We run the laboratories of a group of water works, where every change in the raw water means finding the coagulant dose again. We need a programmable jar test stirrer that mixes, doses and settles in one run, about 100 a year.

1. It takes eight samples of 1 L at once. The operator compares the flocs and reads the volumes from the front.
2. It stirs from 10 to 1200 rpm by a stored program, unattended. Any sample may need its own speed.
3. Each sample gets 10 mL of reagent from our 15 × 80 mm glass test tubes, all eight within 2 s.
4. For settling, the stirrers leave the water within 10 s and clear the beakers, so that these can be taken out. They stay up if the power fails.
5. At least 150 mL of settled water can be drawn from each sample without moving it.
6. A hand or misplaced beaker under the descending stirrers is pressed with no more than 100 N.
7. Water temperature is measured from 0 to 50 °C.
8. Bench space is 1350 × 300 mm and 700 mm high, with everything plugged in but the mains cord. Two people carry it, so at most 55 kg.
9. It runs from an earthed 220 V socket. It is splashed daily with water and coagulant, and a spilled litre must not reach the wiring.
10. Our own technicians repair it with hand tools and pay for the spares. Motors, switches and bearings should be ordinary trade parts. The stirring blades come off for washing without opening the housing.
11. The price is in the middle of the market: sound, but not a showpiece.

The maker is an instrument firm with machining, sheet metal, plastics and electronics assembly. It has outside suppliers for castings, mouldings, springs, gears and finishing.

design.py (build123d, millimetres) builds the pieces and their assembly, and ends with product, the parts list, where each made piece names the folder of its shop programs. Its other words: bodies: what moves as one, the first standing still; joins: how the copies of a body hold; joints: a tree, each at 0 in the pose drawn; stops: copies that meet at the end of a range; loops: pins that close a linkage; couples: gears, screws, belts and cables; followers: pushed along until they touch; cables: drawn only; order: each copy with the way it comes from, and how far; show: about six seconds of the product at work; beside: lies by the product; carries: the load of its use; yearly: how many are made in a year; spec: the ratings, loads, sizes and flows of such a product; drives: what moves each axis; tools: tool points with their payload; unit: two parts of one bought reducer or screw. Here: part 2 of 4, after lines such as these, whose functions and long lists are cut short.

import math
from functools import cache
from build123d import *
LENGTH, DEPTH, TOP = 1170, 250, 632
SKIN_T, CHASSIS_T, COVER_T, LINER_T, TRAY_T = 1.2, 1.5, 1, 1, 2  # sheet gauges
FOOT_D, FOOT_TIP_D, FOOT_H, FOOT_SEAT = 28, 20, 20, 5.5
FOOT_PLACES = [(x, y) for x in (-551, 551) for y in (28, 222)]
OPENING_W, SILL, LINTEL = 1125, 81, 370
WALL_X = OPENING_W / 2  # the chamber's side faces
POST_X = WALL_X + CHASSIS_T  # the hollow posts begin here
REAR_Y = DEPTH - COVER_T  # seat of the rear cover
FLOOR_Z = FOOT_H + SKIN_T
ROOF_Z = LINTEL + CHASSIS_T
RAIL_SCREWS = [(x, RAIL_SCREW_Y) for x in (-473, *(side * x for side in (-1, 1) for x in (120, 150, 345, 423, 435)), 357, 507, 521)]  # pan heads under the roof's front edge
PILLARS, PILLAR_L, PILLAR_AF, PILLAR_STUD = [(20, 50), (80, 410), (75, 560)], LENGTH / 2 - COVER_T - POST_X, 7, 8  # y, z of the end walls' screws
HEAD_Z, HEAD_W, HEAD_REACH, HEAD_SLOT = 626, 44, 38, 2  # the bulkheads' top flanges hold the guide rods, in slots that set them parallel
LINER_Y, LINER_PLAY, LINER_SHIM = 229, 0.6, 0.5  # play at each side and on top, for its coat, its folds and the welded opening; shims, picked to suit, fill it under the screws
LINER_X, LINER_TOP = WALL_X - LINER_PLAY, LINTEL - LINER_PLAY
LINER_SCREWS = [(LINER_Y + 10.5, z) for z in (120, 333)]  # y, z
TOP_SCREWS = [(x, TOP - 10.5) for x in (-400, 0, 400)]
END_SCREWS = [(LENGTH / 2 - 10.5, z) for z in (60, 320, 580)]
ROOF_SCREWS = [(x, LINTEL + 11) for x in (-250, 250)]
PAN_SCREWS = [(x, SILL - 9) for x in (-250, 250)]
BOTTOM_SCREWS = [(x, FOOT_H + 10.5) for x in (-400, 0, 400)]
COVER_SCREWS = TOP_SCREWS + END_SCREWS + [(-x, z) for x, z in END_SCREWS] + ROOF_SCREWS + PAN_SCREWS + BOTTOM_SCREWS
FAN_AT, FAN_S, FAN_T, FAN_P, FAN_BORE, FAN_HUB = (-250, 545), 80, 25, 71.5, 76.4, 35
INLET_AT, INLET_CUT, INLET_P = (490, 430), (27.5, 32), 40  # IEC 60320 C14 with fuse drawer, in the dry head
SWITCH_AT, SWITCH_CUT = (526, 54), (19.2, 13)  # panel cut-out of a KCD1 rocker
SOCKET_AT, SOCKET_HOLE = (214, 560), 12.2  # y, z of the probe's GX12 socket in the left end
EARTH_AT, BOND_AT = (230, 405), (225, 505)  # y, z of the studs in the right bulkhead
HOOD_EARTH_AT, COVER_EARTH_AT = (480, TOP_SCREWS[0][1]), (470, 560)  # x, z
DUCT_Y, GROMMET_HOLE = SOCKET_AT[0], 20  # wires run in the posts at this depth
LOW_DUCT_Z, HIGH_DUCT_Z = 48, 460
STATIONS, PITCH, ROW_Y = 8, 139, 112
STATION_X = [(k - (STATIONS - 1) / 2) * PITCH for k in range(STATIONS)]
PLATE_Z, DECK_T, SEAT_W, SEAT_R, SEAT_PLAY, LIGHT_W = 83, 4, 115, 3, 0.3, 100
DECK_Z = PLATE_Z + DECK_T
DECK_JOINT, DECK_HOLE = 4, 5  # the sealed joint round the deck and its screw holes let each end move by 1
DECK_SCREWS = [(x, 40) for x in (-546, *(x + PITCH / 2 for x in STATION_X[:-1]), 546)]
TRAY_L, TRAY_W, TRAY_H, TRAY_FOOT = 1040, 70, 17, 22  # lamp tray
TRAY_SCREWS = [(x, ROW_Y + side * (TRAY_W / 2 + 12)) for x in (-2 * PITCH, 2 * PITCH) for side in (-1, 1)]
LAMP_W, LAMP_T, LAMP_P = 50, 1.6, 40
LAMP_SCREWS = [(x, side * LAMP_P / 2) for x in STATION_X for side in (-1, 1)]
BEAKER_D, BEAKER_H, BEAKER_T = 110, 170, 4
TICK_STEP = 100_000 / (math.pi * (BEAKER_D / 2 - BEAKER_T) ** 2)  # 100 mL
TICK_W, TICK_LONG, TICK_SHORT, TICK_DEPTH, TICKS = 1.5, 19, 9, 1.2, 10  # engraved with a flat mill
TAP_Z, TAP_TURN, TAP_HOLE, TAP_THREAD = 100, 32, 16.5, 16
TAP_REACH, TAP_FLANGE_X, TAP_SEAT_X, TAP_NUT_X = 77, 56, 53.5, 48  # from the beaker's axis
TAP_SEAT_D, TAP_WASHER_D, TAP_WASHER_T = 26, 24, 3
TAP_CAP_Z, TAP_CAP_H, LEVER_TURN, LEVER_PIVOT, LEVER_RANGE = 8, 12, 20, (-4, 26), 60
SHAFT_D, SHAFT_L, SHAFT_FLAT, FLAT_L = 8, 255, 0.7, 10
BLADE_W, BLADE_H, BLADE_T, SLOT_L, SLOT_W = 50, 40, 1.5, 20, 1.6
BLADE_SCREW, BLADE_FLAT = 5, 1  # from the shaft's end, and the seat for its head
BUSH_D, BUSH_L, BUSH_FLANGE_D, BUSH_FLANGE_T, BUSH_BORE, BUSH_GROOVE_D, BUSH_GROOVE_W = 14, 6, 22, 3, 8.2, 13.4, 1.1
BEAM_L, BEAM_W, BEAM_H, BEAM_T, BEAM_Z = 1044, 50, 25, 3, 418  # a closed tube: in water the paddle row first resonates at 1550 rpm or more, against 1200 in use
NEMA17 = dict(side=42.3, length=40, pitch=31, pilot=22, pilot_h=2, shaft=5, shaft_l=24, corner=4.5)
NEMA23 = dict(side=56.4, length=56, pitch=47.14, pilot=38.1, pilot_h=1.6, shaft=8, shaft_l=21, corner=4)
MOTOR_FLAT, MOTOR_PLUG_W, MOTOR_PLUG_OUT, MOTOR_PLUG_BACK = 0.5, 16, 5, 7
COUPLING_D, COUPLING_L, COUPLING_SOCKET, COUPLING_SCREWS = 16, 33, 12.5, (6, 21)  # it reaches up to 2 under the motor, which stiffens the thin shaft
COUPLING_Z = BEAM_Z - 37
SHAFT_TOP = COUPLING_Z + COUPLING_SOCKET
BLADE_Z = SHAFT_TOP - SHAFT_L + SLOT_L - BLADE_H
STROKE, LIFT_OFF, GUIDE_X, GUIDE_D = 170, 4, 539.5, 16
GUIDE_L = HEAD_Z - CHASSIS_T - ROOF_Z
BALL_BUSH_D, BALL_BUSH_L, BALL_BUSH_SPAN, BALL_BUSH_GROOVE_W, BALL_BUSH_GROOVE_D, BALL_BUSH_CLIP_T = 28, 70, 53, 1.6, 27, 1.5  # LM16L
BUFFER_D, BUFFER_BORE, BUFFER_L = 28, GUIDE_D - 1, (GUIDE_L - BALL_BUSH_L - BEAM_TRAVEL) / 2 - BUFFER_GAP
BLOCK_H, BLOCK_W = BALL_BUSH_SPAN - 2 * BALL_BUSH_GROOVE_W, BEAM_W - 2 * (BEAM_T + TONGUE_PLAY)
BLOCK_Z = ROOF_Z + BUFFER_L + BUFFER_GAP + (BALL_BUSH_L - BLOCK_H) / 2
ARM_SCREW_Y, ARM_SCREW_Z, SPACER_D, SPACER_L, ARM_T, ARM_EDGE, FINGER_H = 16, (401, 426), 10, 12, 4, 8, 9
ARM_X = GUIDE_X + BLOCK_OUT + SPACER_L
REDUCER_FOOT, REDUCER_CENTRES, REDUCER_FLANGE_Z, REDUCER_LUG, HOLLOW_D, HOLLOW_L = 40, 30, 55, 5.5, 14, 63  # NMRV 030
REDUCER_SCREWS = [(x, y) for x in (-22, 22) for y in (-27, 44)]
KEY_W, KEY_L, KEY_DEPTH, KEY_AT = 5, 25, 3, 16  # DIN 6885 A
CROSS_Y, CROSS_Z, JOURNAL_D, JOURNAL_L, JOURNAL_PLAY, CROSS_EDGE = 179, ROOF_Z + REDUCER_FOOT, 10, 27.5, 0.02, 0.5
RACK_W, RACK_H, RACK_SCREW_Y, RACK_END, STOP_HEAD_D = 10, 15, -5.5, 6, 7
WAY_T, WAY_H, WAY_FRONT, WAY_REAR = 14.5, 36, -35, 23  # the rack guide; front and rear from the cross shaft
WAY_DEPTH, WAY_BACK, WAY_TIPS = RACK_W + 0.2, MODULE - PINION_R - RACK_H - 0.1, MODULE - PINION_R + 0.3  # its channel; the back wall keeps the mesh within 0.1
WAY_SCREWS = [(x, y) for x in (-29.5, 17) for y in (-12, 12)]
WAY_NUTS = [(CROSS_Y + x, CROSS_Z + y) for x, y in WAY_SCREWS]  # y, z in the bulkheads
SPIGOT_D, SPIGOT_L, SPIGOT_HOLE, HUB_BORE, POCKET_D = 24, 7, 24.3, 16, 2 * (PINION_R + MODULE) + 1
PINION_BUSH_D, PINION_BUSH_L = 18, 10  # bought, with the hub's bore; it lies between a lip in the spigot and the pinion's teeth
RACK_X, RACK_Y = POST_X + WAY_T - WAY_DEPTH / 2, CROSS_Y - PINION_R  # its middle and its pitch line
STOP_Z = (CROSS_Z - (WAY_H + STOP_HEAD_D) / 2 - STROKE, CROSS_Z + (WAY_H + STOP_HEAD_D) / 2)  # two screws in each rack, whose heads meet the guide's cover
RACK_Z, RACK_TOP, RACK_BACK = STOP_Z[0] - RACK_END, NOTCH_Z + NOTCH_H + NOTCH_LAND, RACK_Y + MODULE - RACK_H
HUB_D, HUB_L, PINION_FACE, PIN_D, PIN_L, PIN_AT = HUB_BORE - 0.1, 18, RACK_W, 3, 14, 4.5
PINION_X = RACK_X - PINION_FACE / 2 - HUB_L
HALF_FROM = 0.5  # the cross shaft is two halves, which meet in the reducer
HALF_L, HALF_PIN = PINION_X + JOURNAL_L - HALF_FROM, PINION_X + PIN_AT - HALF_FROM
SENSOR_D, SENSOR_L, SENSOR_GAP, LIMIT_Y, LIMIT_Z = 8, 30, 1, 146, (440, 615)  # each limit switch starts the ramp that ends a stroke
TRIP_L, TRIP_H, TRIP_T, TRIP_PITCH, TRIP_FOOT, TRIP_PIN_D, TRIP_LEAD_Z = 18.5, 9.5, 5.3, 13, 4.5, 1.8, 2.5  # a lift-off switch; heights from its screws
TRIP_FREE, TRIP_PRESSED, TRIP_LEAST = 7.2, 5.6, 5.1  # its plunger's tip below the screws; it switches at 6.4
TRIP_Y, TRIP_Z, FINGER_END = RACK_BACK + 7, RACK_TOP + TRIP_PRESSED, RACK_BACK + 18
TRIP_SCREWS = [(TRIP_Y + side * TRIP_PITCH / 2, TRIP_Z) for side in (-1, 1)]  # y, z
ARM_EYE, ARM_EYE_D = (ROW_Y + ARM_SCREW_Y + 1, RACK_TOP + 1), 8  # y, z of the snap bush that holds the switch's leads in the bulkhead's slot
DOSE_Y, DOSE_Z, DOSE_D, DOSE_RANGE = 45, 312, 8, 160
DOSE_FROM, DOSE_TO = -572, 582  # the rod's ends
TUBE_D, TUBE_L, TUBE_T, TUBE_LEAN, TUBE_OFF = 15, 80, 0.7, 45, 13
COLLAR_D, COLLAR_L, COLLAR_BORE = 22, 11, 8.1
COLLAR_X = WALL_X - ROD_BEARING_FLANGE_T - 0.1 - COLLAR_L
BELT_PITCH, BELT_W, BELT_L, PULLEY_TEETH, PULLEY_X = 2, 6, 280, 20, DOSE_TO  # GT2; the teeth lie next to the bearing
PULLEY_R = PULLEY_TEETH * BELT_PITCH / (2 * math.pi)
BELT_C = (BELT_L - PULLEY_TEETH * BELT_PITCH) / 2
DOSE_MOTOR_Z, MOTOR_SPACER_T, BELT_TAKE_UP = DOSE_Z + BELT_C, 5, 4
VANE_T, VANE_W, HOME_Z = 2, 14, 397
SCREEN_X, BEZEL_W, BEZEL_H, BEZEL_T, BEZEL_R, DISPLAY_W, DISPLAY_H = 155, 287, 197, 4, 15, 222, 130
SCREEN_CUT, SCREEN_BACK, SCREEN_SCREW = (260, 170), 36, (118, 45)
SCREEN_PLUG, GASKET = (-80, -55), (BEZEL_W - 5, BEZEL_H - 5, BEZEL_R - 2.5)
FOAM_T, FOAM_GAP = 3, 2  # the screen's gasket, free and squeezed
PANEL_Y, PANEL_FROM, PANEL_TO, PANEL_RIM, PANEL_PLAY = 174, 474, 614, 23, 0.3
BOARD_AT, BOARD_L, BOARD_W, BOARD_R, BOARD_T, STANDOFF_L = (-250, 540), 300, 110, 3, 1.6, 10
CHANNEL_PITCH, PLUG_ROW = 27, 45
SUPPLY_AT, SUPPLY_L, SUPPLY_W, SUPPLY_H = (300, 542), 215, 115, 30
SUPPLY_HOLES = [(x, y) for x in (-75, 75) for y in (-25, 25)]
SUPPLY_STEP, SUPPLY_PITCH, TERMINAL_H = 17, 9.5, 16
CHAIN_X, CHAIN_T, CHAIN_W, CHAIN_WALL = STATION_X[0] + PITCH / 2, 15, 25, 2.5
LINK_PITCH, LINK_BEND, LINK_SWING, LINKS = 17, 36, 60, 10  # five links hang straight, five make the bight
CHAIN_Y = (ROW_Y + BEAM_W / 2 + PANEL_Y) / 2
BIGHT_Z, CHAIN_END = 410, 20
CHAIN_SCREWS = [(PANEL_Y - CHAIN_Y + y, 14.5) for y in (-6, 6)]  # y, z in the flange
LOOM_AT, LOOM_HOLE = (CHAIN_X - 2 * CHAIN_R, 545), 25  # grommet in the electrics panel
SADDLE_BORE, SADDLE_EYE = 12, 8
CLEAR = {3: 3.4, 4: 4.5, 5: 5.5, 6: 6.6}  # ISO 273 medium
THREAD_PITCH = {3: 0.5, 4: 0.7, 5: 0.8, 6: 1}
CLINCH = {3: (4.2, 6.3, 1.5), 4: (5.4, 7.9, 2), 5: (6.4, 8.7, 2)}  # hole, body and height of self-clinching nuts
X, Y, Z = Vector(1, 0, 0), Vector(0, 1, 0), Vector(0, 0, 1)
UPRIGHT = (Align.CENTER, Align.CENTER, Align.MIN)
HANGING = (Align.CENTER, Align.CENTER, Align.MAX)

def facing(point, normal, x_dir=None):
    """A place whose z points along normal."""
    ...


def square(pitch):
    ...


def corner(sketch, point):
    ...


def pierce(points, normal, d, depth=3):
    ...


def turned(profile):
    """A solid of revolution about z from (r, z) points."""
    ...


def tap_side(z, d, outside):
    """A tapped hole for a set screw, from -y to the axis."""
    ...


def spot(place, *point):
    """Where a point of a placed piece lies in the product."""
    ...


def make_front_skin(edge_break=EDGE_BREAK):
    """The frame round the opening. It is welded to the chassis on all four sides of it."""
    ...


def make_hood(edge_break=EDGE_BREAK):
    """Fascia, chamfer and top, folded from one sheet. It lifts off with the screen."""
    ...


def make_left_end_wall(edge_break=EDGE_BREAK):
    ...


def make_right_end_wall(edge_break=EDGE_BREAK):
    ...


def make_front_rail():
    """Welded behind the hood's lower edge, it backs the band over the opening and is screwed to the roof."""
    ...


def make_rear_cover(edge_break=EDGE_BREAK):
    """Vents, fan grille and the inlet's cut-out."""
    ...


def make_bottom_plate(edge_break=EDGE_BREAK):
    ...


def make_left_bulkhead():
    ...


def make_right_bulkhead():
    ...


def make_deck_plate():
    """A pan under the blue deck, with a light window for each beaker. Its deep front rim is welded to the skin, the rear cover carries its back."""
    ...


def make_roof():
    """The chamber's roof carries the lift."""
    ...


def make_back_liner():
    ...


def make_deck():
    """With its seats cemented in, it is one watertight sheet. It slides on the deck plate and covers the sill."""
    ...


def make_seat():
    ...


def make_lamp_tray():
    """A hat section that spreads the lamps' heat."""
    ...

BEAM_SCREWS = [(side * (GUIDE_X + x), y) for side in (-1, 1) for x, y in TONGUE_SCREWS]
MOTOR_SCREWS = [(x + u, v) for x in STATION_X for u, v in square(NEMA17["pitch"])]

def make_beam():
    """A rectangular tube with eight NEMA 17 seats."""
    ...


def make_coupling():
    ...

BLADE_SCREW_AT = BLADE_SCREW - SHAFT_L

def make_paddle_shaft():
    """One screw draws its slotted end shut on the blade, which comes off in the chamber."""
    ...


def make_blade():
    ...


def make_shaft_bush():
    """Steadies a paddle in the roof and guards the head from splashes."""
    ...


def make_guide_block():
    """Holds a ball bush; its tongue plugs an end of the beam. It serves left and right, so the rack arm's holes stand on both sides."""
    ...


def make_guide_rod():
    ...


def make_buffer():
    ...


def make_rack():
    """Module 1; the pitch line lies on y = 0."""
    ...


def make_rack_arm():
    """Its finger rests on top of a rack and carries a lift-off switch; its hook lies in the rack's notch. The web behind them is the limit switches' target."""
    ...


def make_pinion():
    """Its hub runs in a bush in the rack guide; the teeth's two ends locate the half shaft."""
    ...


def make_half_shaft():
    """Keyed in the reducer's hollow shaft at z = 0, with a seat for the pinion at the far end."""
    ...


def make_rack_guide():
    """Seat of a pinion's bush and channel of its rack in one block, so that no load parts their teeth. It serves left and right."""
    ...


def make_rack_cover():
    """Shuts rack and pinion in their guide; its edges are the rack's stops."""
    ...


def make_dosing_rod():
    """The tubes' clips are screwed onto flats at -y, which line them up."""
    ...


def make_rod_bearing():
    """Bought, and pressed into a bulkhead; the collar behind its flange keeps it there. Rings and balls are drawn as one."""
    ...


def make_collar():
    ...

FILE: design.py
def make_home_vane():
    with BuildPart() as vane:
        with BuildSketch():
            with Locations(((HOME_Z - DOSE_Z) / 2, 0)):
                SlotCenterToCenter(HOME_Z - DOSE_Z, VANE_W)
            Circle(CLEAR[4] / 2, mode=Mode.SUBTRACT)
        extrude(amount=VANE_T)
    return vane.part


def make_motor_spacer():
    """NEMA 17 face; it sets the dosing motor's pulley in line with the rod's."""
    with BuildPart() as spacer:
        with BuildSketch():
            RectangleRounded(45, 45, 3)
            Circle(NEMA17["pilot"] / 2 + 0.2, mode=Mode.SUBTRACT)
            with Locations(*square(NEMA17["pitch"])):
                Circle(2, mode=Mode.SUBTRACT)
        extrude(amount=MOTOR_SPACER_T)
    return spacer.part


# ---------------------------------------------------------------- beakers
TAP_WAY = (-Y).rotate(Axis.Z, -TAP_TURN)
SCALE = [(k * TICK_STEP, TICK_SHORT if k % 2 else TICK_LONG) for k in range(TICKS + 1)]  # height and length of each tick


def make_beaker_wall():
    """It stands on the base; the scale reads from 0, at its foot, to 1000 mL."""
    with BuildPart() as wall:
        Cylinder(BEAKER_D / 2, BEAKER_H - BEAKER_T, align=UPRIGHT)
        Hole(BEAKER_D / 2 - BEAKER_T)
        with BuildSketch(Plane.XZ.offset(BEAKER_D / 2 - TICK_DEPTH)):
            with Locations((-TICK_LONG / 2, SCALE[-1][0] / 2)):
                SlotCenterToCenter(SCALE[-1][0], TICK_W, rotation=90)
            for z, length in SCALE:
                with Locations(((length - TICK_LONG) / 2, z)):
                    SlotCenterToCenter(length, TICK_W)
        extrude(amount=2 * TICK_DEPTH, mode=Mode.SUBTRACT)
        with Locations(facing(TAP_WAY * TAP_SEAT_X + Z * (TAP_Z - BEAKER_T), TAP_WAY)):  # a flat seat for the tap's seal
            Cylinder(TAP_SEAT_D / 2, BEAKER_T, align=UPRIGHT, mode=Mode.SUBTRACT)
            Hole(TAP_HOLE / 2, 2 * BEAKER_T)
    return wall.part


def make_beaker_base():
    with BuildPart() as base:
        Cylinder(BEAKER_D / 2, BEAKER_T, align=UPRIGHT)
    return base.part


# ---------------------------------------------------------------- bought: taps and tubes
# A tap lies along +x from the beaker's axis. Its valve is shut with the lever down; it is left undrawn
def make_tap_body():
    with BuildPart() as body:
        with Locations((TAP_REACH, 0, 0)):
            add(turned([(0, -19), (6, -19), (6, -12), (9, -12), (10.5, TAP_CAP_Z), (0, TAP_CAP_Z)]))
        fillet(body.edges().filter_by(GeomType.CIRCLE).group_by(Axis.Z)[1].sort_by(SortBy.RADIUS)[-1], 2)  # the shoulder over the spout
        with Locations(facing((TAP_NUT_X - 7, 0, 0), X)):
            Cylinder(TAP_THREAD / 2, TAP_FLANGE_X - TAP_NUT_X + 7, align=UPRIGHT)
        with Locations(facing((TAP_FLANGE_X, 0, 0), X)):
            add(turned([(0, 0), (13.5, 0), (13.5, 2.5), (7.5, 4), (7.5, TAP_REACH - TAP_FLANGE_X), (0, TAP_REACH - TAP_FLANGE_X)]))
        with Locations(facing((TAP_REACH, 0, 0), -X)):
            Cylinder(4, TAP_REACH, align=UPRIGHT, mode=Mode.SUBTRACT)
        with Locations((TAP_REACH, 0, 5)):
            Cylinder(4.5, 30, align=HANGING, mode=Mode.SUBTRACT)
    return body.part


def make_tap_cap():
    with BuildPart() as cap:
        with Locations((0, 0, TAP_CAP_Z)):
            Cylinder(11, TAP_CAP_H, align=UPRIGHT)
        fillet(cap.edges().group_by(Axis.Z)[-1], 1.5)
    return cap.part


def make_tap_lever():
    """Lifted, its cam draws the valve open."""
    x, z = LEVER_PIVOT
    r = z - TAP_CAP_Z - TAP_CAP_H
    with BuildPart() as lever:
        with BuildSketch(Plane.XZ):
            with BuildLine():
                ThreePointArc((x - r, z), (x - r * math.sqrt(0.5), z - r * math.sqrt(0.5)), (x, z - r))
                Polyline((x, z - r), (7, z - r), (10, z - 2), (10, z + 6), (1, z + 6), (3, z + 10))
                Spline((3, z + 10), (20, z + 17), (37, z + 23))
                ThreePointArc((37, z + 23), (38.5, z + 25), (36, z + 26.5))
                Spline((36, z + 26.5), (16, z + 20.5), (-3, z + 14), (x - r + 1.5, z + 8), (x - r, z))
            make_face()
        extrude(amount=7, both=True)
        with BuildSketch():  # the arm narrows to its tip
            Polygon((-12, -7), (10, -7), (40, -3.5), (40, 3.5), (10, 7), (-12, 7), align=None)
        extrude(amount=3 * z, mode=Mode.INTERSECT)
        with BuildSketch(Plane.XZ.offset(6), Plane.XZ.offset(-7)), Locations((x + 2, z - 2)):  # a groove in each cheek takes the valve stem's cross pin
            SlotOverall(11, 2, rotation=90)
        extrude(amount=1, mode=Mode.SUBTRACT)
    return lever.part


def make_outer_tap_washer():
    """Drawn free; the flange squeezes it by a sixth."""
    with BuildPart() as washer:
        with BuildSketch(Plane.YZ.offset(TAP_SEAT_X)):
            Circle(TAP_WASHER_D / 2)
            Circle(TAP_THREAD / 2, mode=Mode.SUBTRACT)
        extrude(amount=TAP_WASHER_T)
    return washer.part


def make_inner_tap_washer():
    """The same flat washer cushions the nut; it is drawn as the curved wall shapes it"""
    with BuildPart() as washer:
        with BuildSketch(Plane.YZ.offset(TAP_NUT_X - 0.5)):
            Circle(TAP_WASHER_D / 2)
            Circle(TAP_THREAD / 2, mode=Mode.SUBTRACT)
        extrude(amount=2 * TAP_WASHER_T)
        Cylinder(BEAKER_D / 2 - BEAKER_T, 2 * TAP_WASHER_D, rotation=(0, 0, 180), mode=Mode.INTERSECT)
    return washer.part


def make_tap_nut():
    with BuildPart() as nut:
        with BuildSketch(Plane.YZ.offset(TAP_NUT_X)):
            RegularPolygon(21 / 2, 6, major_radius=False)
            Circle(TAP_THREAD / 2, mode=Mode.SUBTRACT)
        extrude(amount=-6)
    return nut.part


def make_reagent_tube():
    """Leaning, it holds 10 mL; the mouth lies on z = 0."""
    with BuildPart() as tube:
        Cylinder(TUBE_D / 2, TUBE_L - TUBE_D / 2, align=HANGING)
        with Locations((0, 0, TUBE_D / 2 - TUBE_L)):
            Sphere(TUBE_D / 2)
            Sphere(TUBE_D / 2 - TUBE_T, mode=Mode.SUBTRACT)
        Hole(TUBE_D / 2 - TUBE_T, TUBE_L - TUBE_D / 2)
    return tube.part


# ---------------------------------------------------------------- bought: drives
def stepper_case(size):
    """The flange lies on z = 0 and the shaft points to +z; the lead's socket faces -y."""
    with BuildPart() as case:
        Box(size["side"], size["side"], size["length"], align=HANGING)
        chamfer(case.edges().filter_by(Axis.Z), size["corner"])
        Cylinder(size["pilot"] / 2, size["pilot_h"], align=UPRIGHT)
        Hole(size["shaft"] / 2 + 0.05, size["length"] - 3)
        with Locations(facing((0, -size["side"] / 2, MOTOR_PLUG_BACK - size["length"]), -Y, X)):
            Box(MOTOR_PLUG_W, 7, MOTOR_PLUG_OUT, align=UPRIGHT)
        if size is NEMA17:
            pierce([(x, y, 0) for x, y in square(size["pitch"])], Z, 3, 4.5)
        else:
            pierce([(x, y, 0) for x, y in square(size["pitch"])], Z, 5.1, 5)
            with Locations(*[(x, y, -5) for x, y in square(size["side"])]):  # room for the screws' heads
                Box(19, 19, size["length"], align=HANGING, mode=Mode.SUBTRACT)
    return case.part


def stepper_shaft(size):
    with BuildPart() as shaft:
        with Locations((0, 0, size["shaft_l"])):
            Cylinder(size["shaft"] / 2, size["shaft_l"] + size["length"] - 3.1, align=HANGING)
        chamfer(shaft.edges().group_by(Axis.Z)[-1], 0.3)
        with Locations(facing((0, size["shaft"] / 2 - MOTOR_FLAT, size["shaft_l"] - 7.5), Y, X)):
            Box(size["shaft"], 15, size["shaft"], align=UPRIGHT, mode=Mode.SUBTRACT)
    return shaft.part


WHEEL_R, WHEEL_HUB_D, WORM_R = 22.5, 22, 7


def make_reducer_case():
    """NMRV 030; the output lies on x, the NEMA 23 flange looks up."""
    with BuildPart() as case:
        with BuildSketch(Plane.YZ) as outline:
            with Locations((8.5, 0)):
                Rectangle(97, 2 * REDUCER_FOOT)
            chamfer(outline.vertices(), 6)
        extrude(amount=28, both=True)
        Cylinder(27.5, 60, rotation=(0, 90, 0))
        with Locations((0, REDUCER_CENTRES, REDUCER_FLANGE_Z)):
            Box(57, 57, 11, align=HANGING)
            Cylinder(20, 25, align=HANGING)
            Hole(NEMA23["pilot"] / 2 + 0.05, 2)
            Hole(WORM_R + 0.05, REDUCER_FLANGE_Z + 30.1)
            with Locations(*square(NEMA23["pitch"])):
                Hole(2, 9)
        Cylinder(WHEEL_R + 0.3, 16.2, rotation=(0, 90, 0), mode=Mode.SUBTRACT)
        pierce([(0, 0, 0)], X, WHEEL_HUB_D + 0.1, HOLLOW_L)
        with Locations(*[(x, y, REDUCER_LUG - REDUCER_FOOT) for x, y in REDUCER_SCREWS]):  # lugs for through bolts
            Box(25, 27, 12.5, align=UPRIGHT, mode=Mode.SUBTRACT)
            Hole(6.5 / 2, REDUCER_LUG)
    return case.part


def make_reducer_wheel():
    with BuildPart() as wheel:
        Cylinder(WHEEL_R, 16, rotation=(0, 90, 0))
        Cylinder(WHEEL_HUB_D / 2, HOLLOW_L, rotation=(0, 90, 0))
        pierce([(0, 0, 0)], X, HOLLOW_D + 0.03, HOLLOW_L)
        Box(HOLLOW_L, KEY_W + 0.03, HOLLOW_D / 2 + 2.3, align=UPRIGHT, mode=Mode.SUBTRACT)
    return wheel.part


def make_key():
    with BuildPart() as key:
        with BuildSketch():
            SlotOverall(KEY_L, KEY_W)
        extrude(amount=KEY_W)
    return key.part


def make_reducer_worm():
    """z = 0 is the flange's face."""
    with BuildPart() as worm:
        with Locations((0, 0, 6.5)):
            Cylinder(WORM_R, REDUCER_FLANGE_Z + 23.5, align=UPRIGHT)
        with BuildSketch():
            Circle(NEMA23["shaft"] / 2 + 0.01)
            with Locations((0, NEMA23["shaft"] - MOTOR_FLAT + 0.01)):
                Rectangle(NEMA23["shaft"], NEMA23["shaft"], mode=Mode.SUBTRACT)
        extrude(amount=NEMA23["shaft_l"] + 1, mode=Mode.SUBTRACT)
    return worm.part


def make_ball_bush():
    with BuildPart() as bush:
        Cylinder(BALL_BUSH_D / 2, BALL_BUSH_L, align=UPRIGHT)
        chamfer(bush.edges().filter_by(GeomType.CIRCLE), 0.02 * BALL_BUSH_D)
        with Locations((0, 0, (BALL_BUSH_L - BALL_BUSH_SPAN) / 2), (0, 0, (BALL_BUSH_L + BALL_BUSH_SPAN) / 2 - BALL_BUSH_GROOVE_W)):  # grooves for the circlips
            Cylinder(BALL_BUSH_D, BALL_BUSH_GROOVE_W, align=UPRIGHT, mode=Mode.SUBTRACT)
            Cylinder(BALL_BUSH_GROOVE_D / 2, BALL_BUSH_GROOVE_W, align=UPRIGHT)
        with Locations((0, 0, 0), (0, 0, BALL_BUSH_L - 0.03 * BALL_BUSH_D)):  # the end seals lie a little inside the sleeve
            Cylinder(0.3 * BALL_BUSH_D + 0.2 * GUIDE_D, 0.03 * BALL_BUSH_D, align=UPRIGHT, mode=Mode.SUBTRACT)
        Cylinder(GUIDE_D / 2 + 0.02, BALL_BUSH_L, align=UPRIGHT, mode=Mode.SUBTRACT)
    return bush.part


def ring(outside, inside, height):
    with BuildPart() as part:
        Cylinder(outside / 2, height, align=UPRIGHT)
        Hole(inside / 2)
    return part.part


PULLEY_HUB_L, PULLEY_FACE, PULLEY_D = 7, 7, 16
BELT_LAND, BELT_BACK = 0.25, 0.4


def pulley(bore):
    """GT2, with a set screw at -y."""
    with BuildPart() as part:
        with BuildSketch(Plane.XY.offset(PULLEY_HUB_L + 1)):
            Circle(PULLEY_R - BELT_LAND)
            with PolarLocations(PULLEY_R - BELT_LAND - 0.15, PULLEY_TEETH, start_angle=9):
                Circle(0.62, mode=Mode.SUBTRACT)
        extrude(amount=PULLEY_FACE)
        Cylinder(PULLEY_D / 2, PULLEY_HUB_L + 1, align=UPRIGHT)
        with Locations((0, 0, PULLEY_HUB_L + 1 + PULLEY_FACE)):
            Cylinder(PULLEY_D / 2, 1, align=UPRIGHT)
        Hole(bore / 2, 2 * PULLEY_D)
        tap_side(PULLEY_HUB_L / 2, 3, PULLEY_D)
    return part.part


def make_belt():
    """Round two pulleys on x; the teeth are drawn on the straight runs."""
    teeth = [((k + 0.5) * BELT_PITCH, side * (PULLEY_R - BELT_LAND)) for k in range(2, int(BELT_C / BELT_PITCH) - 2) for side in (-1, 1)]
    with BuildPart() as belt:
        with BuildSketch():
            with Locations((BELT_C / 2, 0)):
                SlotCenterToCenter(BELT_C, 2 * (PULLEY_R + BELT_BACK))
                SlotCenterToCenter(BELT_C, 2 * (PULLEY_R - BELT_LAND), mode=Mode.SUBTRACT)
            with Locations(*teeth):
                Rectangle(1.1, 2 * BELT_BACK)
        extrude(amount=BELT_W / 2, both=True)
    return belt.part


def make_proximity_switch():
    """The sensing face lies on z = 0."""
    with BuildPart() as switch:
        Cylinder(SENSOR_D / 2, SENSOR_L, align=UPRIGHT)
    return switch.part


def make_lift_off_switch():
    """Its screws lie along z, on both sides of the origin; the plunger looks to -y, and the leads leave at -x."""
    with BuildPart() as case:
        with BuildSketch():
            with Locations((0, TRIP_H / 2 - TRIP_FOOT)):
                RectangleRounded(TRIP_L, TRIP_H, 0.5)
            with GridLocations(TRIP_PITCH, 0, 2, 1):
                Circle(3.2 / 2, mode=Mode.SUBTRACT)
        extrude(amount=TRIP_T / 2, both=True)
        pierce([(0, -TRIP_FOOT, 0)], Y, TRIP_PIN_D + 0.1, TRIP_FOOT + 1)
    return case.part


def make_lift_off_plunger():
    with BuildPart() as plunger:
        with Locations(facing((0, 0, 0), -Y)):
            Cylinder(TRIP_PIN_D / 2, TRIP_PRESSED, align=UPRIGHT)
        fillet(plunger.edges().group_by(Axis.Y)[0], 0.3)
    return plunger.part


def chain_link(eye, pin):
    """It runs along x: the eye in its outer cheeks lies on the origin, the pin on its inner cheeks one pitch on. An end link has nuts in place of one."""
    half, cheek = CHAIN_W / 2, CHAIN_WALL / 2
    start, end = (5 if eye else LINK_PITCH - CHAIN_END), (LINK_PITCH - 5 if pin else CHAIN_END)
    with BuildPart() as link:
        with Locations(((start + end) / 2, 0, 0)):
            Box(end - start, CHAIN_T, CHAIN_W)
            Box(end - start, CHAIN_T - 2 * CHAIN_WALL, CHAIN_W - 2 * CHAIN_WALL, mode=Mode.SUBTRACT)
        for side in (-1, 1):
            if eye:
                with Locations(facing((0, 0, side * (half - CHAIN_WALL)), side * Z)):
                    Cylinder(CHAIN_T / 2 + 0.2, cheek + 0.05, align=UPRIGHT, mode=Mode.SUBTRACT)
                with Locations(facing((0, 0, side * half), side * Z)):
                    Cylinder(CHAIN_T / 2 - 0.1, cheek - 0.05, align=HANGING)
                    Hole(2.05, cheek)
            if pin:
                with Locations(facing((LINK_PITCH, 0, side * half), side * Z)):
                    Cylinder(CHAIN_T / 2 + 0.2, cheek + 0.05, align=HANGING, mode=Mode.SUBTRACT)
                    Cylinder(2, CHAIN_WALL, align=HANGING)
                with Locations(facing((LINK_PITCH, 0, side * (half - CHAIN_WALL)), side * Z)):
                    Cylinder(CHAIN_T / 2 - 0.1, cheek - 0.05, align=UPRIGHT)
        if eye != pin:
            pierce(end_nuts(eye), Y, 3, CHAIN_WALL)
    return link.part


def end_nuts(eye):
    return [(z if eye else LINK_PITCH - z, -CHAIN_T / 2, PANEL_Y - CHAIN_Y - y) for y, z in CHAIN_SCREWS]


# ---------------------------------------------------------------- bought: electrics
def make_screen_case():
    with BuildPart() as case:
        with BuildSketch(Plane.XY.offset(BEZEL_T)):
            RectangleRounded(BEZEL_W, BEZEL_H, BEZEL_R)
        extrude(amount=0.5 - BEZEL_T)
        fillet(case.edges().group_by(Axis.Z)[-1], 1.5)
        with BuildSketch():  # rebate for the gasket
            RectangleRounded(*GASKET)
        extrude(amount=FOAM_GAP, mode=Mode.SUBTRACT)
        with BuildSketch(Plane.XY.offset(FOAM_GAP)):
            RectangleRounded(SCREEN_CUT[0] - 1, SCREEN_CUT[1] - 1, 3)
        extrude(amount=-SCREEN_BACK - FOAM_GAP)
        with Locations((0, 0, BEZEL_T)):
            Box(DISPLAY_W + 2, DISPLAY_H + 2, 1.5, align=HANGING, mode=Mode.SUBTRACT)
        with Locations((*SCREEN_PLUG, -SCREEN_BACK)):
            Box(20, 9, 4, align=HANGING)
        pierce(SCREEN_HOLES, Z, 4, 8)
    return case.part


SCREEN_HOLES = [(u * SCREEN_SCREW[0], v * SCREEN_SCREW[1], -SCREEN_BACK) for u in (-1, 1) for v in (-1, 1)]


def make_screen_gasket():
    """Drawn free. The clamps squeeze it by a third, and it keeps them tight."""
    with BuildPart() as gasket:
        with BuildSketch():
            RectangleRounded(*GASKET)
            RectangleRounded(SCREEN_CUT[0] + 2, SCREEN_CUT[1] + 2, 4, mode=Mode.SUBTRACT)
        extrude(amount=FOAM_T)
    return gasket.part


def make_screen_glass():
    with BuildPart() as glass:
        with Locations((0, 0, BEZEL_T - 1.5)):
            Box(DISPLAY_W, DISPLAY_H, 1.3, align=UPRIGHT)
    return glass.part


def make_supply():
    """Nine screw terminals at +x, without their clear cover"""
    with BuildPart() as supply:
        Box(SUPPLY_L, SUPPLY_W, SUPPLY_H, align=UPRIGHT)
        with Locations((SUPPLY_L / 2, 0, 8)):
            Box(2 * SUPPLY_STEP, SUPPLY_W, SUPPLY_H, align=UPRIGHT, mode=Mode.SUBTRACT)
        with Locations(((SUPPLY_L - SUPPLY_STEP) / 2, 0, 8)), GridLocations(0, SUPPLY_PITCH, 1, 9):
            Box(10, 8, TERMINAL_H - 8, align=UPRIGHT)
        with Locations((-55, 0, SUPPLY_H)):  # its own fan
            Hole(29, 2)
        with Locations((30, 0, SUPPLY_H)), GridLocations(10, 0, 8, 1):
            Box(4, 80, 2, align=HANGING, mode=Mode.SUBTRACT)
        pierce([(x, y, 0) for x, y in SUPPLY_HOLES], Z, 4, 4.6)
    return supply.part


def make_fan_frame():
    """It blows toward -z."""
    with BuildPart() as frame:
        with BuildSketch():
            RectangleRounded(FAN_S, FAN_S, 4)
            Circle(FAN_BORE / 2, mode=Mode.SUBTRACT)
            with Locations(*square(FAN_P)):
                Circle(2.15, mode=Mode.SUBTRACT)
        extrude(amount=FAN_T)
        Cylinder(FAN_HUB / 2, 3, align=UPRIGHT)
        Cylinder(1.5, FAN_T - 5, align=UPRIGHT)
        for size in ((FAN_S, 3), (3, FAN_S)):
            Box(*size, 3, align=UPRIGHT)
    return frame.part


def make_fan_rotor():
    with BuildPart() as rotor:
        with Locations((0, 0, 3.1)):
            Cylinder(FAN_HUB / 2, FAN_T - 4, align=UPRIGHT)
        with Locations((0, 0, 14)), PolarLocations(26, 7):
            Box(20, 18, 1.2, rotation=(45, 0, 0))
        Hole(1.55, FAN_T - 4.9)
    return rotor.part


INLET_TABS = {"live": (-7, -10), "neutral": (7, 3), "earth": (0, 10)}
INLET_BEHIND, TAB_L = 24, 8


def make_inlet():
    """The cord plugs in from +z."""
    with BuildPart() as inlet:
        with BuildSketch():
            Polygon((-25, -4), (-15.5, -18), (15.5, -18), (25, -4), (25, 4), (15.5, 18), (-15.5, 18), (-25, 4), align=None)
        extrude(amount=3)
        with Locations((0, 0, 3)), GridLocations(INLET_P, 0, 2, 1):
            CounterSinkHole(CLEAR[3] / 2, 6.7 / 2, counter_sink_angle=90)
        with BuildSketch():
            RectangleRounded(INLET_CUT[0] - 0.4, INLET_CUT[1] - 0.4, 2)
        extrude(amount=-INLET_BEHIND)
        with BuildSketch(Plane.XY.offset(3)):
            Polygon((-12, -3), (12, -3), (12, 8), (7, 13), (-7, 13), (-12, 8), align=None)
        extrude(amount=-17, mode=Mode.SUBTRACT)
        with Locations((-7, 3, -14), (7, 3, -14), (0, 7, -14)):
            Box(2, 4, 15, align=UPRIGHT)
        with Locations((0, -10, 3)):  # fuse drawer
            Box(23, 9, 0.6, align=UPRIGHT)
        with Locations(*[(x, y, -INLET_BEHIND) for x, y in INLET_TABS.values()]):
            Box(0.8, 4.8, TAB_L, align=HANGING)
    return inlet.part


SWITCH_BEHIND, SWITCH_TABS, ROCKER_RANGE = 12.5, (-7, 0, 7), 20


def make_switch_housing():
    """A sealed type; the gasket let into its flange and the membrane under the rocker are left undrawn."""
    with BuildPart() as housing:
        Box(21, 15, 2, align=UPRIGHT)
        Box(SWITCH_CUT[0] - 0.2, SWITCH_CUT[1] - 0.2, SWITCH_BEHIND, align=HANGING)
        with Locations((0, 0, -SKIN_T - 0.1)):  # snap wings
            Box(SWITCH_CUT[0] + 1, 5, 1.5, align=HANGING)
        with Locations((0, 0, -4)):
            Box(16, 10.1, 8, align=UPRIGHT, mode=Mode.SUBTRACT)
        with Locations((0, 0, 0.5)):
            Cylinder(1, 12, rotation=(90, 0, 0))
        with Locations(*[(x, 0, -SWITCH_BEHIND) for x in SWITCH_TABS]):
            Box(0.8, 4.8, TAB_L, align=HANGING)
    return housing.part


def make_switch_rocker():
    """Drawn switched on."""
    with BuildPart() as rocker:
        with BuildSketch(Plane.XZ.offset(-5)):
            Polygon((-7, -1), (0, -1.5), (6, 1), (6.2, 5.6), (0, 3.3), (-7.2, 2.8), align=None)
            with Locations((0, 0.5)):
                Circle(1.05, mode=Mode.SUBTRACT)
        extrude(amount=10)
    return rocker.part


def make_lamp():
    with BuildPart() as lamp:
        with BuildSketch():
            RectangleRounded(LAMP_W, LAMP_W, 3)
            with GridLocations(0, LAMP_P, 1, 2):
                Circle(CLEAR[3] / 2, mode=Mode.SUBTRACT)
        extrude(amount=LAMP_T)
        with Locations((0, 0, LAMP_T)):
            with GridLocations(12, 16, 3, 2):
                Box(5, 5, 1.5, align=UPRIGHT)
            with GridLocations(LAMP_W - 6, 0, 2, 1):  # sockets in and out
                Box(6, 8, 5, align=UPRIGHT)
    return lamp.part


SOCKET_REAR, PLUG_L, PROBE_L = 12, 35, 140


def make_probe_socket():
    """GX12; its flange lies behind the wall, on z = 0."""
    return turned([(0, -SOCKET_REAR), (4, -SOCKET_REAR), (4, -6.5), (5.5, -6.5), (5.5, -2), (7.5, -2), (7.5, 0), (6, 0), (6, 9.5), (4.8, 9.5), (4.8, 1), (0, 1)])


def make_probe_plug():
    return turned([(0, 1), (4.7, 1), (4.7, 9.5), (6, 9.5), (6, 4.5), (7.5, 4.5), (7.5, 14), (6.5, 14), (6.5, 26), (4, 29), (4, PLUG_L), (0, PLUG_L)])


def make_probe():
    return turned([(0, 0), (3, 0), (3, 30), (2.5, 31), (2.5, PROBE_L - 1), (1.5, PROBE_L), (0, PROBE_L)])


# ---------------------------------------------------------------- bought: fittings and fasteners
def make_foot():
    return turned([(2.65, 0), (2.65, -FOOT_SEAT), (5.5, -FOOT_SEAT), (5.5, -FOOT_H), (FOOT_TIP_D / 2, -FOOT_H), (FOOT_D / 2, 0)])


def make_deck_seal():
    """An elastic joint from the deck to both walls and the liner, under its front edge to the sill, and up both sides of the liner."""
    bend, fold = 2 * CHASSIS_T, 2 * LINER_T
    with BuildPart() as seal:
        with BuildSketch():
            Rectangle(OPENING_W, LINER_Y, align=(Align.CENTER, Align.MIN))
            Rectangle(OPENING_W - 2 * DECK_JOINT, LINER_Y - DECK_JOINT, align=(Align.CENTER, Align.MIN), mode=Mode.SUBTRACT)
        extrude(amount=DECK_T)
        with BuildSketch(Plane.YZ):
            Rectangle(bend, PLATE_Z - SILL, align=(Align.MIN, Align.MAX))
            with Locations((SKIN_T + bend, -bend)):  # the deck plate's front bend
                Circle(bend, mode=Mode.SUBTRACT)
        extrude(amount=OPENING_W / 2, both=True)
        with BuildSketch():
            for side in (-1, 1):
                with Locations((side * (WALL_X + LINER_X - fold) / 2, LINER_Y + fold / 2)):
                    Rectangle(LINER_PLAY + fold, fold)
                with Locations((side * (LINER_X - fold), LINER_Y + fold)):  # the liner's side bend
                    Circle(fold, mode=Mode.SUBTRACT)
        extrude(amount=LINER_TOP - PLATE_Z)
    return seal.part


def make_pillar():
    """The hexagon stands on z = 0."""
    pitch = THREAD_PITCH[4]
    with BuildPart() as pillar:
        Cylinder(0.59 * PILLAR_AF, PILLAR_L, align=UPRIGHT)
        chamfer(pillar.edges().filter_by(GeomType.CIRCLE), 0.08 * PILLAR_AF)
        with BuildSketch():
            RegularPolygon(PILLAR_AF / 2, 6, major_radius=False, rotation=30)
        extrude(amount=PILLAR_L, mode=Mode.INTERSECT)
        pierce([(0, 0, PILLAR_L)], Z, 4, PILLAR_STUD)
        Cylinder(2 - 0.65 * pitch, 1.5 * pitch, align=HANGING)  # undercut
        with Locations((0, 0, -1.5 * pitch)):
            Cylinder(2, PILLAR_STUD - 1.5 * pitch, align=HANGING)
        chamfer(pillar.edges().group_by(Axis.Z)[0], 0.6 * pitch)
    return pillar.part


def grommet(hole, bore, t):
    """The sheet lies from z = 0 to -t."""
    rim = hole / 2 + 2.5
    with BuildPart() as part:
        with BuildSketch(Plane.XZ) as section:
            Polygon((bore / 2, 2), (bore / 2, -t - 2), (rim, -t - 2), (rim, -t), (hole / 2, -t), (hole / 2, 0), (rim, 0), (rim, 2), align=None)
            fillet([corner(section, (rim, z)) for z in (2, 0, -t, -t - 2)], 0.8)
            fillet([corner(section, (bore / 2, z)) for z in (2, -t - 2)], 0.4)
        revolve(axis=Axis.Z)
    return part.part

def make_snap_bush():
    """The rack arm lies from z = 0 down; four slit fingers catch behind it."""
    r, bore, barb = ARM_EYE_D / 2, ARM_EYE_D / 2 - 0.8, 0.35
    with BuildPart() as bush:
        add(turned([(bore, 1.2), (r + 1.2, 1.2), (r + 1.2, 0), (r, 0), (r, -ARM_T), (r + barb, -ARM_T), (r - barb, -ARM_T - 2.5), (bore, -ARM_T - 2.5)]))
        fillet(bush.edges().group_by(Axis.Z)[-1], 0.5)
        with PolarLocations(0, 2, start_angle=45, angular_range=180):
            Box(2 * ARM_EYE_D, 1, 2 * ARM_T, align=HANGING, mode=Mode.SUBTRACT)
    return bush.part


def make_saddle():
    """Stuck on z = 0; wires run along y."""
    with BuildPart() as saddle:
        Box(19, 19, 1.5, align=UPRIGHT)
        with BuildSketch(Plane.XZ):
            with Locations((0, SADDLE_EYE)):
                Circle(SADDLE_BORE / 2 + 1.2)
                Circle(SADDLE_BORE / 2, mode=Mode.SUBTRACT)
        extrude(amount=3, both=True)
    return saddle.part


def make_ring_terminal():
    with BuildPart() as terminal:
        with BuildSketch():
            Circle(4)
            with Locations((5, 0)):
                Rectangle(10, 4)
            Circle(2.15, mode=Mode.SUBTRACT)
        extrude(amount=0.75)
        with Locations(facing((7, 0, 2.15), X)):
            Cylinder(2.15, 10, align=UPRIGHT)
    return terminal.part


def circlip(groove, t, band):
    """DIN 471, sprung into its groove."""
    with BuildPart() as clip:
        with BuildSketch():
            with Locations((0, 0.2 * band)):
                Circle(groove / 2 + 0.8 * band)
            with Locations((0, -groove / 2 - 0.3 * band)):
                RectangleRounded(10, 2.2 * band, 0.5)
            Circle(groove / 2, mode=Mode.SUBTRACT)
            Rectangle(3.3, 2 * groove, align=(Align.CENTER, Align.MAX), mode=Mode.SUBTRACT)
        extrude(amount=t)
    return clip.part


def make_spring_pin():
    with BuildPart() as pin:
        Cylinder(PIN_D / 2, PIN_L)
        Hole(0.9)
    return pin.part


HEADS = {  # diameter, height and key of each head
    "ISO4762": {3: (5.5, 3, 2.5), 4: (7, 4, 3), 5: (8.5, 5, 4)},
    "ISO7380": {3: (5.7, 1.65, 2), 4: (7.6, 2.2, 2.5), 5: (9.5, 2.75, 3), 6: (10.5, 3.3, 4)},
    "ISO7045": {4: (8, 3.1, 4.4)},
    "ISO10642": {3: (6.7, 1.85, 2)},
    "ISO4026": {3: (3, 0, 1.5), 4: (4, 0, 2)},
}


@cache
def screw(standard, d, length):
    """The head bears on z = 0, the shank points to -z."""
    across, height, key = HEADS[standard][d]
    with BuildPart() as part:
        Cylinder(d / 2, length, align=HANGING)
        if standard == "ISO4762":
            Cylinder(across / 2, height, align=UPRIGHT)
        elif standard == "ISO7380":
            with BuildSketch(Plane.XZ):
                with BuildLine():
                    Polyline((0.7 * key, height), (0, height), (0, 0), (across / 2, 0), (across / 2, 0.15 * height))
                    RadiusArc((across / 2, 0.15 * height), (0.7 * key, height), -0.6 * across)
                make_face()
            revolve(axis=Axis.Z)
        elif standard == "ISO7045":
            Cylinder(across / 2, height, align=UPRIGHT)
            fillet(part.edges().sort_by(Axis.Z)[-1], 0.4 * d)
        elif standard == "ISO10642":
            Cone(d / 2, across / 2, height, align=HANGING)
        with BuildSketch(Plane.XY.offset(0 if standard == "ISO10642" else height)):
            if standard == "ISO7045":  # cross recess
                with PolarLocations(0, 2, angular_range=180):
                    Rectangle(key, d / 4)
            else:
                RegularPolygon(key / 2, 6, major_radius=False)
        extrude(amount=-0.4 * d, mode=Mode.SUBTRACT)
    return part.part


def nut(d, across, height):
    with BuildPart() as part:
        with BuildSketch():
            RegularPolygon(across / 2, 6, major_radius=False)
            Circle(d / 2, mode=Mode.SUBTRACT)
        extrude(amount=height)
    return part.part


def lock_nut(d, across, hexagon, height):
    """ISO 10511."""
    with BuildPart() as part:
        add(nut(d, across, hexagon))
        Cylinder(0.47 * across, height, align=UPRIGHT)
        Hole(d / 2, height)
    return part.part


@cache
def clinch_nut(d):
    hole, body, height = CLINCH[d]
    return turned([(d / 2, -0.9), (hole / 2, -0.9), (hole / 2, 0), (body / 2, 0), (body / 2, height), (d / 2, height)])


def make_earth_stud():
    return turned([(0, 0), (2, 0), (2, 12), (0, 12)])


# ---------------------------------------------------------------- places
SIDES = (-1, 1)
STIR_MOTORS = [Location((x, ROW_Y, BEAM_Z), (0, 180, 0)) for x in STATION_X]
TURNED_SHAFT = Rot(0, 0, 180)  # the flat faces the front
BLOCKS = [Location((side * GUIDE_X, ROW_Y, BLOCK_Z), (0, 0, 90 - 90 * side)) for side in SIDES]
HALVES, PINIONS = ([facing((side * x, CROSS_Y, CROSS_Z), side * X, side * Y) for side in SIDES] for x in (HALF_FROM, PINION_X))
WAYS = [facing((side * POST_X, CROSS_Y, CROSS_Z), side * X, Y) for side in SIDES]
REDUCER = Location((0, CROSS_Y, CROSS_Z))
LIFT_MOTOR = facing((0, CROSS_Y + REDUCER_CENTRES, CROSS_Z + REDUCER_FLANGE_Z), -Z, Y)
DOSE_MOTOR = facing((WALL_X - MOTOR_SPACER_T, DOSE_Y, DOSE_MOTOR_Z), X, Z)
PULLEYS = [facing((PULLEY_X, DOSE_Y, z), -X, up) for z, up in ((DOSE_Z, -Z), (DOSE_MOTOR_Z, Z))]
DOSING = Location((0, DOSE_Y, DOSE_Z), (TUBE_LEAN, 0, 0))
COLLARS = [facing((side * COLLAR_X, DOSE_Y, DOSE_Z), side * X, (side * Y).rotate(Axis.X, -TUBE_LEAN)) for side in SIDES]
TAPS = [Location((x, ROW_Y, DECK_Z + TAP_Z), (0, 0, -90 - TAP_TURN)) for x in STATION_X]
LEVERS = [tap * Location((TAP_REACH, 0, 0), (0, 0, -LEVER_TURN)) for tap in TAPS]
SENSORS = [facing((x, y, z), X) for x, y, z in [*((SENSOR_GAP - ARM_X, LIMIT_Y, z) for z in LIMIT_Z), (DOSE_FROM + SENSOR_GAP, DOSE_Y, HOME_Z)]]
TRIPS = [facing((side * (ARM_X + ARM_T + TRIP_T / 2), TRIP_Y, TRIP_Z), X, Y) for side in SIDES]
FAN = facing((FAN_AT[0], REAR_Y, FAN_AT[1]), -Y, X)
INLET = facing((INLET_AT[0], DEPTH, INLET_AT[1]), Y, -X)
SWITCH = facing((SWITCH_AT[0], 0, SWITCH_AT[1]), -Y, X)
SOCKET = facing((COVER_T - LENGTH / 2, *SOCKET_AT), -X)
EARTHS = [facing((WALL_X, *EARTH_AT), -X, Z), facing((WALL_X, *BOND_AT), -X, Z),
          facing((HOOD_EARTH_AT[0], REAR_Y - SKIN_T, HOOD_EARTH_AT[1]), -Y, X), facing((COVER_EARTH_AT[0], REAR_Y, COVER_EARTH_AT[1]), -Y, -Z)]
PROBE = facing((-LENGTH / 2 - 12, DEPTH - 10, 3), -Y)
CHAIN_LINKS = [facing((LOOM_AT[0], CHAIN_Y, BIGHT_Z + STROKE / 2 + LINK_PITCH), -Y, -Z)]  # from the panel's end link to the beam's
LINK_ANGLES = [0] * (LINKS // 2) + [LINK_BEND / 2] + [LINK_BEND] * (LINKS // 2 - 1) + [LINK_BEND / 2]
for angle in LINK_ANGLES:
    CHAIN_LINKS.append(CHAIN_LINKS[-1] * Location((LINK_PITCH, 0, 0), (0, 0, angle)))
LAMP_Z = FLOOR_Z + TRAY_H
BEAM_LANE, ROOF_LANE = (ROW_Y - BEAM_W / 2 - SADDLE_EYE, BEAM_Z - 10), 60
BEAM_SADDLES = [facing((x + PITCH / 2, ROW_Y - BEAM_W / 2, BEAM_LANE[1]), -Y, Z) for x in STATION_X[1:-1]]
TRIP_LANE, TRIP_SADDLE = ROW_Y + BEAM_W / 2 - 1.5, (STATION_X[-1] - 48, ROW_Y + 15)  # the lift-off leads pass behind the end motors
BEAM_SADDLES += [facing((side * TRIP_SADDLE[0], TRIP_SADDLE[1], BEAM_Z), Z, Y) for side in SIDES]
FIXED_SADDLES = [facing((side * POST_X, DUCT_Y, z), side * X, Y) for side in SIDES for z in (160, 340)]
FIXED_SADDLES += [facing((x, ROOF_LANE, ROOF_Z), Z, Y) for x in (-60, 400)]
FEED_Z, RISER_X = BOARD_AT[1] + PLUG_ROW, -520
FIXED_SADDLES += [facing((x, PANEL_Y + TRAY_T, FEED_Z), Y, Z) for x in (-40, 120)] + [facing((RISER_X, PANEL_Y, BOARD_AT[1]), -Y, X)]
FIXED_SADDLES += [facing((POST_X, DEPTH / 2, LOW_DUCT_Z), X, Z)]

if __name__ == "__main__":
    button = lambda d, length: screw("ISO7380", d, length)
    cap = lambda d, length: screw("ISO4762", d, length)
    grub = lambda d, length: screw("ISO4026", d, length)
    copies = lambda piece, places: [place * piece for place in places]
    stations = lambda z: [Location((x, ROW_Y, z)) for x in STATION_X]
    small_case, small_shaft = stepper_case(NEMA17), stepper_shaft(NEMA17)
    saddle = make_saddle()

    assembly = Compound(children=[
        Location() * make_left_bulkhead(),  # Left bulkhead-1
        Location() * make_right_bulkhead(),  # Right bulkhead-1
        Location() * make_deck_plate(),  # Deck plate-1
        Location() * make_roof(),  # Roof-1
        Location() * make_bottom_plate(),  # Bottom plate-1
        Location() * make_back_liner(),  # Back liner-1
        Location() * make_front_skin(),  # Front skin-1
        Location() * make_hood(),  # Hood-1
        Location() * make_left_end_wall(),  # Left end wall-1
        Location() * make_right_end_wall(),  # Right end wall-1
        Location() * make_front_rail(),  # Front rail-1
        Location() * make_rear_cover(),  # Rear cover-1
        *copies(clinch_nut(4), [facing((x, REAR_Y - SKIN_T, z), -Y) for x, z in TOP_SCREWS]),  # Skin nut
        *copies(clinch_nut(4), [facing((side * x, REAR_Y - COVER_T, z), -Y) for side in SIDES for x, z in END_SCREWS]),  # End nut
        *copies(clinch_nut(4), [facing((side * WALL_X, y, z), -side * X) for side in SIDES for y, z in PILLARS]),  # Pillar nut
        *copies(make_pillar(), [facing((side * POST_X, y, z), side * X) for side in SIDES for y, z in PILLARS]),  # Pillar
        *copies(button(4, 6), [facing((side * LENGTH / 2, y, z), side * X) for side in SIDES for y, z in PILLARS]),  # End screw
        *copies(clinch_nut(4), [facing((x, REAR_Y - CHASSIS_T, z), -Y) for x, z in ROOF_SCREWS]),  # Roof nut
        *copies(clinch_nut(4), [facing((x, REAR_Y - CHASSIS_T, z), -Y) for x, z in PAN_SCREWS]),  # Pan nut
        *copies(clinch_nut(4), [facing((x, REAR_Y - SKIN_T, z), -Y) for x, z in BOTTOM_SCREWS]),  # Bottom nut
        *copies(button(4, 6), [facing((x, DEPTH, z), Y) for x, z in COVER_SCREWS]),  # Cover screw
        *copies(clinch_nut(4), [Location((x, y, ROOF_Z + CHASSIS_T)) for x, y in RAIL_SCREWS]),  # Rail nut
        *copies(screw("ISO7045", 4, 6), [facing((x, y, LINTEL), -Z) for x, y in RAIL_SCREWS]),  # Rail screw
        *copies(clinch_nut(4), [facing((side * (LINER_X - LINER_T), y, z), -side * X) for side in SIDES for y, z in LINER_SCREWS]),  # Liner nut
        *copies(ring(8, 4.05, LINER_SHIM), [facing((side * WALL_X, y, z), -side * X) for side in SIDES for y, z in LINER_SCREWS]),  # Liner shim
        *copies(button(4, 6), [facing((side * POST_X, y, z), side * X) for side in SIDES for y, z in LINER_SCREWS]),  # Liner screw
        *copies(make_foot(), [Location((x, y, FOOT_H)) for x, y in FOOT_PLACES]),  # Foot
        *copies(clinch_nut(5), [Location((x, y, FLOOR_Z + CHASSIS_T)) for x, y in FOOT_PLACES]),  # Foot nut
        *copies(button(5, 12), [facing((x, y, FOOT_H - FOOT_SEAT), -Z) for x, y in FOOT_PLACES]),  # Foot screw
        Location((0, 0, PLATE_Z)) * make_deck(),  # Deck-1
        Location((0, 0, PLATE_Z)) * make_deck_seal(),  # Deck seal-1
        *copies(clinch_nut(3), [facing((x, y, PLATE_Z - CHASSIS_T), -Z) for x, y in DECK_SCREWS]),  # Deck nut
        *copies(ring(7, 3.2, 0.5), [Location((x, y, DECK_Z)) for x, y in DECK_SCREWS]),  # Deck washer
        *copies(button(3, 8), [Location((x, y, DECK_Z + 0.5)) for x, y in DECK_SCREWS]),  # Deck screw
        *copies(make_seat(), stations(PLATE_Z)),  # Seat
        Location((0, ROW_Y, FLOOR_Z)) * make_lamp_tray(),  # Lamp tray-1
        *copies(clinch_nut(4), [Location((x, y, FLOOR_Z + TRAY_T)) for x, y in TRAY_SCREWS]),  # Tray nut
        *copies(button(4, 6), [facing((x, y, FOOT_H), -Z) for x, y in TRAY_SCREWS]),  # Tray screw
        *copies(make_lamp(), stations(LAMP_Z)),  # Lamp
        *copies(clinch_nut(3), [facing((x, ROW_Y + y, LAMP_Z - TRAY_T), -Z) for x, y in LAMP_SCREWS]),  # Lamp nut
        *copies(button(3, 6), [Location((x, ROW_Y + y, LAMP_Z + LAMP_T)) for x, y in LAMP_SCREWS]),  # Lamp screw
        # paddles
        Location((0, ROW_Y, BEAM_Z)) * make_beam(),  # Beam-1
        *copies(small_case, STIR_MOTORS),  # Stirring motor
        *copies(small_shaft, [place * TURNED_SHAFT for place in STIR_MOTORS]),  # Stirring rotor
        *copies(cap(3, 6), [facing((x, ROW_Y + y, BEAM_Z - BEAM_T), -Z) for x, y in MOTOR_SCREWS]),  # Motor screw
        *copies(make_coupling(), stations(COUPLING_Z)),  # Coupling
        *copies(grub(4, 6), [facing((x, ROW_Y - NEMA17["shaft"] / 2 + MOTOR_FLAT - 6, COUPLING_Z + COUPLING_SCREWS[1]), -Y) for x in STATION_X]),  # Upper set screw
        *copies(grub(4, 5), [facing((x, ROW_Y - SHAFT_D / 2 + SHAFT_FLAT - 5, COUPLING_Z + COUPLING_SCREWS[0]), -Y) for x in STATION_X]),  # Lower set screw
        *copies(make_paddle_shaft(), stations(SHAFT_TOP)),  # Paddle shaft
        *copies(make_blade(), stations(BLADE_Z + BLADE_H / 2)),  # Blade
        *copies(button(3, 8), [facing((x, ROW_Y - SHAFT_D / 2 + BLADE_FLAT, SHAFT_TOP + BLADE_SCREW_AT), -Y) for x in STATION_X]),  # Blade screw
        *copies(make_shaft_bush(), stations(LINTEL)),  # Shaft bush
        *copies(circlip(BUSH_GROOVE_D, 1, 2.1), stations(ROOF_Z)),  # Shaft bush circlip
        # lift
        *copies(make_guide_block(), BLOCKS),  # Guide block
        *copies(cap(5, 12), [Location((x, ROW_Y + y, BEAM_Z)) for x, y in BEAM_SCREWS]),  # Beam screw
        *copies(make_ball_bush(), [place * Pos(0, 0, (BLOCK_H - BALL_BUSH_L) / 2) for place in BLOCKS]),  # Ball bush
        *copies(circlip(BALL_BUSH_GROOVE_D, BALL_BUSH_CLIP_T, 3.2), [place * Pos(0, 0, z) for place in BLOCKS for z in (-BALL_BUSH_CLIP_T, BLOCK_H)]),  # Ball bush circlip
        *copies(make_guide_rod(), [Location((side * GUIDE_X, ROW_Y, ROOF_Z)) for side in SIDES]),  # Guide rod
        *copies(make_buffer(), [Location((side * GUIDE_X, ROW_Y, ROOF_Z + z)) for side in SIDES for z in (0, GUIDE_L - BUFFER_L)]),  # Buffer
        *copies(button(6, 12), [facing((side * GUIDE_X, ROW_Y, z), way) for z, way in ((LINTEL, -Z), (HEAD_Z, Z)) for side in SIDES]),  # Guide screw
        *copies(ring(SPACER_D, 5.3, SPACER_L), [facing((side * (ARM_X - SPACER_L), ROW_Y + ARM_SCREW_Y, z), side * X) for side in SIDES for z in ARM_SCREW_Z]),  # Rack spacer
        *copies(make_rack_arm(), [facing((side * (ARM_X + ARM_T / 2), ROW_Y + ARM_SCREW_Y, ARM_SCREW_Z[0]), X, Y) for side in SIDES]),  # Rack arm
        *copies(button(5, 25), [facing((side * (ARM_X + ARM_T), ROW_Y + ARM_SCREW_Y, z), side * X) for side in SIDES for z in ARM_SCREW_Z]),  # Arm screw
        *copies(make_lift_off_switch(), TRIPS),  # Lift-off switch
        *copies(make_lift_off_plunger(), TRIPS),  # Lift-off plunger
        *copies(button(3, 10), [facing((side * (ARM_X + ARM_T + TRIP_T), y, z), side * X) for side in SIDES for y, z in TRIP_SCREWS]),  # Lift-off screw
        *copies(make_snap_bush(), [facing((side * (ARM_X + ARM_T), *ARM_EYE), side * X) for side in SIDES]),  # Lift-off bush
        *copies(make_rack(), [Location((side * RACK_X, RACK_Y, RACK_Z)) for side in SIDES]),  # Rack
        *copies(cap(4, 10), [facing((side * (RACK_X + RACK_W / 2), RACK_Y + RACK_SCREW_Y, z), side * X) for side in SIDES for z in STOP_Z]),  # Rack screw
        *copies(make_rack_guide(), WAYS),  # Rack guide
        *copies(ring(PINION_BUSH_D, HUB_BORE, PINION_BUSH_L), [place * Pos(0, 0, WAY_T - WAY_DEPTH - PINION_BUSH_L) for place in WAYS]),  # Pinion bush
        *copies(make_rack_cover(), [place * Pos(0, 0, WAY_T) for place in WAYS]),  # Rack cover
        *copies(clinch_nut(4), [facing((side * WALL_X, y, z), -side * X) for side in SIDES for y, z in WAY_NUTS]),  # Rack guide nut
        *copies(button(4, 20), [place * Pos(x, y, WAY_T + CHASSIS_T) for place in WAYS for x, y in WAY_SCREWS]),  # Rack guide screw
        *copies(make_half_shaft(), HALVES),  # Half shaft
        *copies(make_key(), [place * facing((0, HOLLOW_D / 2 - KEY_DEPTH, KEY_AT), Y, Z) for place in HALVES]),  # Key
        *copies(make_pinion(), PINIONS),  # Pinion
        *copies(make_spring_pin(), [place * facing((0, 0, HALF_PIN), Y) for place in HALVES]),  # Spring pin
        REDUCER * make_reducer_case(),  # Reducer case-1
        REDUCER * make_reducer_wheel(),  # Reducer wheel-1
        LIFT_MOTOR * make_reducer_worm(),  # Reducer worm-1
        *copies(button(6, 16), [facing((x, CROSS_Y + y, LINTEL), -Z) for x, y in REDUCER_SCREWS]),  # Reducer screw
        *copies(lock_nut(6, 10, 5.2, 7), [Location((x, CROSS_Y + y, ROOF_Z + REDUCER_LUG)) for x, y in REDUCER_SCREWS]),  # Reducer nut
        LIFT_MOTOR * stepper_case(NEMA23),  # Lift motor-1
        LIFT_MOTOR * stepper_shaft(NEMA23),  # Lift rotor-1
        *copies(cap(4, 12), [facing(spot(LIFT_MOTOR, x, y, -5), Z) for x, y in square(NEMA23["pitch"])]),  # Lift motor screw
        *copies(make_proximity_switch(), SENSORS),  # Proximity switch
        *copies(nut(SENSOR_D, 13, 4), [facing((x, place.position.Y, place.position.Z), X, Z) for x in (-WALL_X, -POST_X - 4) for place in SENSORS]),  # Switch nut
        # dosing
        DOSING * make_dosing_rod(),  # Dosing rod-1
        *copies(make_rod_bearing(), [facing((side * WALL_X, DOSE_Y, DOSE_Z), side * X) for side in SIDES]),  # Rod bearing
        *copies(make_collar(), COLLARS),  # Collar
        *copies(grub(3, 6), [place * facing((0, -DOSE_D / 2 - 6, COLLAR_L / 2), -Y) for place in COLLARS]),  # Collar screw
